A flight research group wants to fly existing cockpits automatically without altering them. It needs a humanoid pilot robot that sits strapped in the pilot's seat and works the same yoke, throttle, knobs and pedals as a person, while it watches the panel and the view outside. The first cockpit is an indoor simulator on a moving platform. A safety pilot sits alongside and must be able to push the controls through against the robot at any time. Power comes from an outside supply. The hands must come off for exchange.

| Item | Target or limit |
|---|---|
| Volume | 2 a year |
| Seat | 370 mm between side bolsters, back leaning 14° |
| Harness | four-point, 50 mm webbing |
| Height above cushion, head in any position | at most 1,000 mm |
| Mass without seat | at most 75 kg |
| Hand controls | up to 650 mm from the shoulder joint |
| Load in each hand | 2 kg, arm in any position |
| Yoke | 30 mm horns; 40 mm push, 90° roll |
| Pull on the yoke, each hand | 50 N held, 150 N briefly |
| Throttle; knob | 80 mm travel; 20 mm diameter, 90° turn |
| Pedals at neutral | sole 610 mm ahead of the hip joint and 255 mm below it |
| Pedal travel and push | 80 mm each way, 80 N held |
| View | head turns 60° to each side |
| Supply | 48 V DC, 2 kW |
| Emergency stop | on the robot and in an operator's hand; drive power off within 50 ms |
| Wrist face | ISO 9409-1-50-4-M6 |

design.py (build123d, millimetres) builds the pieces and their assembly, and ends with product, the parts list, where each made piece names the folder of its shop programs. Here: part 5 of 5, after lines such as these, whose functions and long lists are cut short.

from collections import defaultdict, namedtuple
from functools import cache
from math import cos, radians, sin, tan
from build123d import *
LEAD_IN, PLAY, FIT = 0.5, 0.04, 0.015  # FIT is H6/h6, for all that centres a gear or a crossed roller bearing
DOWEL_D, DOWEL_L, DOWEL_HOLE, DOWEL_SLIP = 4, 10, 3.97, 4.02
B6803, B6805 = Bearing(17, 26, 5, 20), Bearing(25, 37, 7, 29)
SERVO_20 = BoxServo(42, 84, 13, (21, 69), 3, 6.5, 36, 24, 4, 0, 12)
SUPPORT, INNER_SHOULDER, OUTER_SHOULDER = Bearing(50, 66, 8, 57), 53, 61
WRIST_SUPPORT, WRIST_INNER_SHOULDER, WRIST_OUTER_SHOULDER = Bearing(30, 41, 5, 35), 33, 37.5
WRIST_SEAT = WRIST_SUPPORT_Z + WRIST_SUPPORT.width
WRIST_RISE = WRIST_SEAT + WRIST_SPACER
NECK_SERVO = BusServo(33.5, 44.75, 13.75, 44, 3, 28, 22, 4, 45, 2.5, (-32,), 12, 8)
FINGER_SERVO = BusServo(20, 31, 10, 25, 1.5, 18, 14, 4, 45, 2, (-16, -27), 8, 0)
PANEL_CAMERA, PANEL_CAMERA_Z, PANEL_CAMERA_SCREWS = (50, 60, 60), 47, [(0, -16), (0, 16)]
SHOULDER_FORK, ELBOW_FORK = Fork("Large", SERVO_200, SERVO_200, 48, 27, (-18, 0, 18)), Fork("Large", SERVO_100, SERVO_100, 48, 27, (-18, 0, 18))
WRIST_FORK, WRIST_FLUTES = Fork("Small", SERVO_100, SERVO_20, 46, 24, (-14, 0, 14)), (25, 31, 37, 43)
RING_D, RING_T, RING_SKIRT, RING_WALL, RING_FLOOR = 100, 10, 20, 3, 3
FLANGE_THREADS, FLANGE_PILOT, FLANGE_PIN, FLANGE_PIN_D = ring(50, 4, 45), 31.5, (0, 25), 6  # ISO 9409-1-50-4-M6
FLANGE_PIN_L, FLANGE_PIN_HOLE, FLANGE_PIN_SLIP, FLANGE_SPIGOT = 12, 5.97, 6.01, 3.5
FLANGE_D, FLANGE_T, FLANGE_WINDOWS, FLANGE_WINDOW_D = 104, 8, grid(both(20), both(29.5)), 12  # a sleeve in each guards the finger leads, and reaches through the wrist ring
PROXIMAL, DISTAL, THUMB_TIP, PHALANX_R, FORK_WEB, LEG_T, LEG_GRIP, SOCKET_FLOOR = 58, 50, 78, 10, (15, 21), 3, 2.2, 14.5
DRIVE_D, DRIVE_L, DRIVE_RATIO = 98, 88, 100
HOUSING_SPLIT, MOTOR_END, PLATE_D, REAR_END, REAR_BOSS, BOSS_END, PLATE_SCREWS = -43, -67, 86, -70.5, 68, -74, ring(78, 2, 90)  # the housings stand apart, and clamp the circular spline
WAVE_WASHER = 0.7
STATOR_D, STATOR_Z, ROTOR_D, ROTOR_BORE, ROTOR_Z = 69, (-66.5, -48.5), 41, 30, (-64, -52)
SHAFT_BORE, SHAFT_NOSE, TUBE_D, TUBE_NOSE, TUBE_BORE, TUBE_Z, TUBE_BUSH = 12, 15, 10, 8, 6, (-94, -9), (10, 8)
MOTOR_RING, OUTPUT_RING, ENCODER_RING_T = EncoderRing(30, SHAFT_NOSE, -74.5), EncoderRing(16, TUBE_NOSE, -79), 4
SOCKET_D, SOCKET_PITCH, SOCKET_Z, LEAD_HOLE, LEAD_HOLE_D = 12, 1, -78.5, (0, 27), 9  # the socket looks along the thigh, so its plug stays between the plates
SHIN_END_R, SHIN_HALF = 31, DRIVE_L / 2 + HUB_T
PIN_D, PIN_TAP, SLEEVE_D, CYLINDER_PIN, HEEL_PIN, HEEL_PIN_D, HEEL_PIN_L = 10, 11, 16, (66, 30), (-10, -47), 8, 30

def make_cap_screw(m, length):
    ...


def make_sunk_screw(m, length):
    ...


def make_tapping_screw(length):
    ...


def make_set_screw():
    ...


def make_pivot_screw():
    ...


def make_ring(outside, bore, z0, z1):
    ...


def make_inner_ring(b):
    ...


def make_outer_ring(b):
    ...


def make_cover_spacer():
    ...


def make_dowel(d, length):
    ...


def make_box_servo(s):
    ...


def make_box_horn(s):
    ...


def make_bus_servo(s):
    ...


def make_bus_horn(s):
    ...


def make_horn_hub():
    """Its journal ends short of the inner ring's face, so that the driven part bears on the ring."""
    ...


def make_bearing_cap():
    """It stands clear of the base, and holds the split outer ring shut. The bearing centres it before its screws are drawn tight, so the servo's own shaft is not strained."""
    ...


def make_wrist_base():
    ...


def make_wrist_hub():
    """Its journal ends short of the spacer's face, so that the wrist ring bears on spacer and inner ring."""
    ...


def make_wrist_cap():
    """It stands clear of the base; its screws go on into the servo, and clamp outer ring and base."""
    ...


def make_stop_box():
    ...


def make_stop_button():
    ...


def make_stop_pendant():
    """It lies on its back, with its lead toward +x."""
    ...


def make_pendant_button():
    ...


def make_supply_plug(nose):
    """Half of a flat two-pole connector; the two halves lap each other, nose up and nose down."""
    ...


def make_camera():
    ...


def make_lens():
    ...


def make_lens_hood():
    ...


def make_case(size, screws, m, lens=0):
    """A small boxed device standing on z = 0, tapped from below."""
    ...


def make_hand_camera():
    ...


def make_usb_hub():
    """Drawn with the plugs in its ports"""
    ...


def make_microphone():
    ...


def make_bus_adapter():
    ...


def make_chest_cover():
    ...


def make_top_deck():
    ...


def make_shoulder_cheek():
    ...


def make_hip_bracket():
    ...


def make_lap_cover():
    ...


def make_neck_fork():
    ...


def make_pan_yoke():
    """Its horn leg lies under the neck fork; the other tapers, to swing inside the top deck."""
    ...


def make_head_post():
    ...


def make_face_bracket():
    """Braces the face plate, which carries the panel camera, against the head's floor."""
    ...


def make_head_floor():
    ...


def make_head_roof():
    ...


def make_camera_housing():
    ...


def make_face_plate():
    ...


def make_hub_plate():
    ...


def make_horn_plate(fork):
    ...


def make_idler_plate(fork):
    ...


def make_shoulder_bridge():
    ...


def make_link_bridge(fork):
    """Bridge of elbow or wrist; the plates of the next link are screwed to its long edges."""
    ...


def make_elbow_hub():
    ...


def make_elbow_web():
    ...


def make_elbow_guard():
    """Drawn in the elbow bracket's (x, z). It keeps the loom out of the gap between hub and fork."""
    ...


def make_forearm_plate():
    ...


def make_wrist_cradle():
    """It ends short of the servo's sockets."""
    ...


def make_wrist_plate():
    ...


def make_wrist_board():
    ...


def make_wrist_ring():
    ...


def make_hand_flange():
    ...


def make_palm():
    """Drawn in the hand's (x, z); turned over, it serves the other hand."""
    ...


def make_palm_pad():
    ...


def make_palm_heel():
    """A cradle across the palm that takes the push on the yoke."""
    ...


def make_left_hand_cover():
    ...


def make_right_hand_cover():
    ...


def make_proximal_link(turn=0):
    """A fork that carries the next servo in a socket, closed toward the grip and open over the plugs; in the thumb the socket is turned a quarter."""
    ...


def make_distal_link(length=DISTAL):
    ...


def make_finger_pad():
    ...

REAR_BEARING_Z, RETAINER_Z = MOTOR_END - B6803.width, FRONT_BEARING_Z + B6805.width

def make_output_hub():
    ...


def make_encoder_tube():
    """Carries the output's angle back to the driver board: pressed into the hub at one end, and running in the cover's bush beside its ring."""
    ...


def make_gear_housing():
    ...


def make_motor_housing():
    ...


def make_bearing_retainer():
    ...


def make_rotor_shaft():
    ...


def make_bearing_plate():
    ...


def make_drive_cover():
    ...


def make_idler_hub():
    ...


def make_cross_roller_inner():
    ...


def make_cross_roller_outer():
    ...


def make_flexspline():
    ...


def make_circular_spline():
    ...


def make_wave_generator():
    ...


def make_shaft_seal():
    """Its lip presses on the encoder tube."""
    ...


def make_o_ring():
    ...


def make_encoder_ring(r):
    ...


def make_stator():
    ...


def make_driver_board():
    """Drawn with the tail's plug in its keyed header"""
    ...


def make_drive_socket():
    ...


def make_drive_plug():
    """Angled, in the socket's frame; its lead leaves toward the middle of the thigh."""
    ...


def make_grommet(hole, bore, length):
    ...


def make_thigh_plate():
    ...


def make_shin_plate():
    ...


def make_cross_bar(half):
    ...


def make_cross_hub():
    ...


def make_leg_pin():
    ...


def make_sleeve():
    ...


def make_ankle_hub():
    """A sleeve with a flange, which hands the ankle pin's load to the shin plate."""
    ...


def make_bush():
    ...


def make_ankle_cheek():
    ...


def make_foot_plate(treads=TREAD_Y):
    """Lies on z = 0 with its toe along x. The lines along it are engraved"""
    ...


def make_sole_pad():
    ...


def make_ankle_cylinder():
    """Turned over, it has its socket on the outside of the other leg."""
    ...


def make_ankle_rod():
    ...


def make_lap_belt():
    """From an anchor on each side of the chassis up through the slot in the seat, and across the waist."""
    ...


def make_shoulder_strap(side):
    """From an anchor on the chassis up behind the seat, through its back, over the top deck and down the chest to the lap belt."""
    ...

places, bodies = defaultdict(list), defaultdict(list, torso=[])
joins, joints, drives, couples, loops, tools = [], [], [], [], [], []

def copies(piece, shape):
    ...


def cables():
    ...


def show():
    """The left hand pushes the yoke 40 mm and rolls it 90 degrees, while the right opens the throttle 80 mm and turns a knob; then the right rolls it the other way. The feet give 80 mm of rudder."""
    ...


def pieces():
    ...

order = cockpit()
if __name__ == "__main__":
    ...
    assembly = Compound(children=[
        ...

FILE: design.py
        *copies("Horn hub", make_horn_hub()),  # Horn hub
        *copies("Support bearing outer", make_outer_ring(SUPPORT)),  # Support bearing outer
        *copies("Support bearing inner", make_inner_ring(SUPPORT)),  # Support bearing inner
        *copies("Bearing cap", make_bearing_cap()),  # Bearing cap
        *copies("Elbow hub", make_elbow_hub()),  # Elbow hub
        *copies("Elbow web", make_elbow_web()),  # Elbow web
        *copies("Elbow guard", make_elbow_guard()),  # Elbow guard
        *copies("Elbow bridge", make_link_bridge(ELBOW_FORK)),  # Elbow bridge
        *copies("Forearm plate", make_forearm_plate()),  # Forearm plate
        *copies("Bus adapter", make_bus_adapter()),  # Bus adapter
        *copies("Wrist cradle", make_wrist_cradle()),  # Wrist cradle
        *copies("Servo 20 W", make_box_servo(SERVO_20)),  # Servo 20 W
        *copies("Servo 20 W horn", make_box_horn(SERVO_20)),  # Servo 20 W horn
        *copies("Wrist bridge", make_link_bridge(WRIST_FORK)),  # Wrist bridge
        *copies("Small horn plate", make_horn_plate(WRIST_FORK)),  # Small horn plate
        *copies("Small idler plate", make_idler_plate(WRIST_FORK)),  # Small idler plate
        *copies("Wrist plate", make_wrist_plate()),  # Wrist plate
        *copies("Wrist board", make_wrist_board()),  # Wrist board
        *copies("Wrist base", make_wrist_base()),  # Wrist base
        *copies("Wrist hub", make_wrist_hub()),  # Wrist hub
        *copies("Wrist bearing outer", make_outer_ring(WRIST_SUPPORT)),  # Wrist bearing outer
        *copies("Wrist bearing inner", make_inner_ring(WRIST_SUPPORT)),  # Wrist bearing inner
        *copies("Wrist cap", make_wrist_cap()),  # Wrist cap
        *copies("Wrist spacer", make_ring(WRIST_INNER_SHOULDER, WRIST_SUPPORT.bore + PLAY, WRIST_SEAT, WRIST_RISE)),  # Wrist spacer
        *copies("Wrist ring", make_wrist_ring()),  # Wrist ring
        *copies("Hand flange", make_hand_flange()),  # Hand flange
        *copies("Flange pin", make_dowel(FLANGE_PIN_D, FLANGE_PIN_L)),  # Flange pin
        *copies("Lead sleeve", make_grommet(FLANGE_WINDOW_D, 9, FLANGE_T + RING_T)),  # Lead sleeve
        *copies("Palm", make_palm()),  # Palm
        *copies("Finger servo", make_bus_servo(FINGER_SERVO)),  # Finger servo
        *copies("Finger servo horn", make_bus_horn(FINGER_SERVO)),  # Finger servo horn
        *copies("Proximal link", make_proximal_link()),  # Proximal link
        *copies("Distal link", make_distal_link()),  # Distal link
        *copies("Finger pad", make_finger_pad()),  # Finger pad
        *copies("Thumb link", make_proximal_link(turn=90)),  # Thumb link
        *copies("Thumb tip", make_distal_link(THUMB_TIP)),  # Thumb tip
        *copies("Left hand cover", make_left_hand_cover()),  # Left hand cover
        *copies("Hand camera", make_hand_camera()),  # Hand camera
        *copies("Palm pad", make_palm_pad()),  # Palm pad
        *copies("Palm heel", make_palm_heel()),  # Palm heel
        *copies("Right hand cover", make_right_hand_cover()),  # Right hand cover
        *copies("Shoulder cheek", make_shoulder_cheek()),  # Shoulder cheek
        *copies("Cover spacer", make_cover_spacer()),  # Cover spacer
        *copies("Chest cover", make_chest_cover()),  # Chest cover
        *copies("Head post", make_head_post()),  # Head post
        *copies("Neck servo", make_bus_servo(NECK_SERVO)),  # Neck servo
        *copies("Neck servo horn", make_bus_horn(NECK_SERVO)),  # Neck servo horn
        *copies("Head floor", make_head_floor()),  # Head floor
        *copies("Face bracket", make_face_bracket()),  # Face bracket
        *copies("Camera housing", make_camera_housing()),  # Camera housing
        *copies("Head roof", make_head_roof()),  # Head roof
        *copies("Microphone", make_microphone()),  # Microphone
        *copies("Face plate", make_face_plate()),  # Face plate
        *copies("Camera", make_camera()),  # Camera
        *copies("Panel camera", make_case(PANEL_CAMERA, PANEL_CAMERA_SCREWS, 3, lens=26)),  # Panel camera
        *copies("Lens", make_lens()),  # Lens
        *copies("Lens hood", make_lens_hood()),  # Lens hood
        *copies("Hub plate", make_hub_plate()),  # Hub plate
        *copies("USB hub", make_usb_hub()),  # USB hub
        *copies("Top deck", make_top_deck()),  # Top deck
        *copies("Stop box", make_stop_box()),  # Stop box
        *copies("Stop button", make_stop_button()),  # Stop button
        *copies("Supply inlet", make_supply_plug(1)),  # Supply inlet
        *copies("Supply plug", make_supply_plug(-1)),  # Supply plug
        *copies("Thigh plate", make_thigh_plate()),  # Thigh plate
        *copies("Gear housing", make_gear_housing()),  # Gear housing
        *copies("Cross roller outer", make_cross_roller_outer()),  # Cross roller outer
        *copies("Cross roller inner", make_cross_roller_inner()),  # Cross roller inner
        *copies("Output hub", make_output_hub()),  # Output hub
        *copies("Encoder tube", make_encoder_tube()),  # Encoder tube
        *copies("Dowel", make_dowel(DOWEL_D, DOWEL_L)),  # Dowel
        *copies("Flexspline", make_flexspline()),  # Flexspline
        *copies("Circular spline", make_circular_spline()),  # Circular spline
        *copies("Motor housing", make_motor_housing()),  # Motor housing
        *copies("Stator", make_stator()),  # Stator
        *copies("Rotor shaft", make_rotor_shaft()),  # Rotor shaft
        *copies("Rotor", make_ring(ROTOR_D, ROTOR_BORE, *ROTOR_Z)),  # Rotor

        *copies("Bearing 6805 outer", make_outer_ring(B6805)),  # Bearing 6805 outer
        *copies("Bearing 6805 inner", make_inner_ring(B6805)),  # Bearing 6805 inner
        *copies("Bearing retainer", make_bearing_retainer()),  # Bearing retainer
        *copies("Shaft seal", make_shaft_seal()),  # Shaft seal
        *copies("O-ring", make_o_ring()),  # O-ring
        *copies("Wave generator", make_wave_generator()),  # Wave generator
        *copies("Bearing plate", make_bearing_plate()),  # Bearing plate
        *copies("Wave washer", make_ring(25.6, 22.2, REAR_BEARING_Z - WAVE_WASHER, REAR_BEARING_Z)),  # Wave washer
        *copies("Grommet", make_grommet(LEAD_HOLE_D, 6, MOTOR_END - BOSS_END)),  # Grommet
        *copies("Motor encoder ring", make_encoder_ring(MOTOR_RING)),  # Motor encoder ring
        *copies("Driver board", make_driver_board()),  # Driver board
        *copies("Output encoder ring", make_encoder_ring(OUTPUT_RING)),  # Output encoder ring
        *copies("Drive cover", make_drive_cover()),  # Drive cover
        *copies("Encoder bush", make_ring(TUBE_BUSH[0] + 0.03, TUBE_NOSE, -TUBE_BUSH[1], 0)),  # Encoder bush
        *copies("Drive socket", make_drive_socket()),  # Drive socket
        *copies("Drive plug", make_drive_plug()),  # Drive plug
        *copies("Thigh bar", make_cross_bar(DRIVE_L / 2)),  # Thigh bar
        *copies("Cross hub", make_cross_hub()),  # Cross hub
        *copies("Idler hub", make_idler_hub()),  # Idler hub
        *copies("Shin plate", make_shin_plate()),  # Shin plate
        *copies("Shin bar", make_cross_bar(SHIN_HALF)),  # Shin bar
        *copies("Leg pin", make_leg_pin()),  # Leg pin
        *copies("Sleeve", make_sleeve()),  # Sleeve
        *copies("Ankle hub", make_ankle_hub()),  # Ankle hub
        *copies("Ankle cheek", make_ankle_cheek()),  # Ankle cheek
        *copies("Bush", make_bush()),  # Bush
        *copies("Heel pin", make_dowel(HEEL_PIN_D, HEEL_PIN_L)),  # Heel pin
        *copies("Ankle cylinder", make_ankle_cylinder()),  # Ankle cylinder
        *copies("Ankle rod", make_ankle_rod()),  # Ankle rod
        *copies("Foot plate", make_foot_plate()),  # Foot plate
        *copies("Sole pad", make_sole_pad()),  # Sole pad
        *copies("Hip bracket", make_hip_bracket()),  # Hip bracket
        *copies("Lap cover", make_lap_cover()),  # Lap cover
        *copies("Pan yoke", make_pan_yoke()),  # Pan yoke
        *copies("Neck fork", make_neck_fork()),  # Neck fork
        *copies("Shoulder bridge", make_shoulder_bridge()),  # Shoulder bridge
        *copies("Lap belt", make_lap_belt()),  # Lap belt
        *copies("Left shoulder strap", make_shoulder_strap(-1)),  # Left shoulder strap
        *copies("Right shoulder strap", make_shoulder_strap(1)),  # Right shoulder strap
        *copies("Stop pendant", make_stop_pendant()),  # Stop pendant
        *copies("Pendant button", make_pendant_button()),  # Pendant button
        *copies("Set screw M2x3", make_set_screw()),  # Set screw M2x3
        *copies("Pivot screw 5x4", make_pivot_screw()),  # Pivot screw 5x4
        *copies("Screw M2x6", make_cap_screw(2, 6)),  # Screw M2x6
        *copies("Screw M2x10", make_cap_screw(2, 10)),  # Screw M2x10
        *copies("Screw M2.5x8", make_cap_screw(2.5, 8)),  # Screw M2.5x8
        *copies("Screw M2.5x10", make_cap_screw(2.5, 10)),  # Screw M2.5x10
        *copies("Screw M2.5x12", make_cap_screw(2.5, 12)),  # Screw M2.5x12
        *copies("Tapping screw 2.9x16", make_tapping_screw(16)),  # Tapping screw 2.9x16
        *copies("Screw M3x8", make_cap_screw(3, 8)),  # Screw M3x8
        *copies("Sunk screw M3x8", make_sunk_screw(3, 8)),  # Sunk screw M3x8
        *copies("Screw M3x10", make_cap_screw(3, 10)),  # Screw M3x10
        *copies("Screw M3x12", make_cap_screw(3, 12)),  # Screw M3x12
        *copies("Sunk screw M3x12", make_sunk_screw(3, 12)),  # Sunk screw M3x12
        *copies("Screw M3x16", make_cap_screw(3, 16)),  # Screw M3x16
        *copies("Screw M3x20", make_cap_screw(3, 20)),  # Screw M3x20
        *copies("Screw M3x40", make_cap_screw(3, 40)),  # Screw M3x40
        *copies("Screw M3x55", make_cap_screw(3, 55)),  # Screw M3x55
        *copies("Screw M4x8", make_cap_screw(4, 8)),  # Screw M4x8
        *copies("Screw M4x10", make_cap_screw(4, 10)),  # Screw M4x10
        *copies("Screw M4x12", make_cap_screw(4, 12)),  # Screw M4x12
        *copies("Sunk screw M4x12", make_sunk_screw(4, 12)),  # Sunk screw M4x12
        *copies("Screw M4x14", make_cap_screw(4, 14)),  # Screw M4x14
        *copies("Sunk screw M4x16", make_sunk_screw(4, 16)),  # Sunk screw M4x16
        *copies("Screw M4x16", make_cap_screw(4, 16)),  # Screw M4x16
        *copies("Screw M4x20", make_cap_screw(4, 20)),  # Screw M4x20
        *copies("Screw M4x25", make_cap_screw(4, 25)),  # Screw M4x25
        *copies("Screw M5x12", make_cap_screw(5, 12)),  # Screw M5x12
        *copies("Screw M5x16", make_cap_screw(5, 16)),  # Screw M5x16
        *copies("Screw M5x20", make_cap_screw(5, 20)),  # Screw M5x20
        *copies("Screw M6x16", make_cap_screw(6, 16)),  # Screw M6x16
        *copies("Screw M6x20", make_cap_screw(6, 20)),  # Screw M6x20
    ])

    product = {
        "name": "PIBOT humanoid pilot robot",
        "yearly": 2,
        "pieces": pieces(),
        "bodies": dict(bodies),
        "joins": joins,
        "joints": joints,
        "loops": loops,
        "couples": couples,
        "drives": drives,
        "tools": tools,
        "cables": cables(),
        "order": order,
        "show": show(),
        "stands": False,  # it is strapped into the seat
        "mounted": ["Chassis-1"],
        "spec": {"grams": 69000, "volts": 48, "watts": 2000},  # the robot without the seat
    }
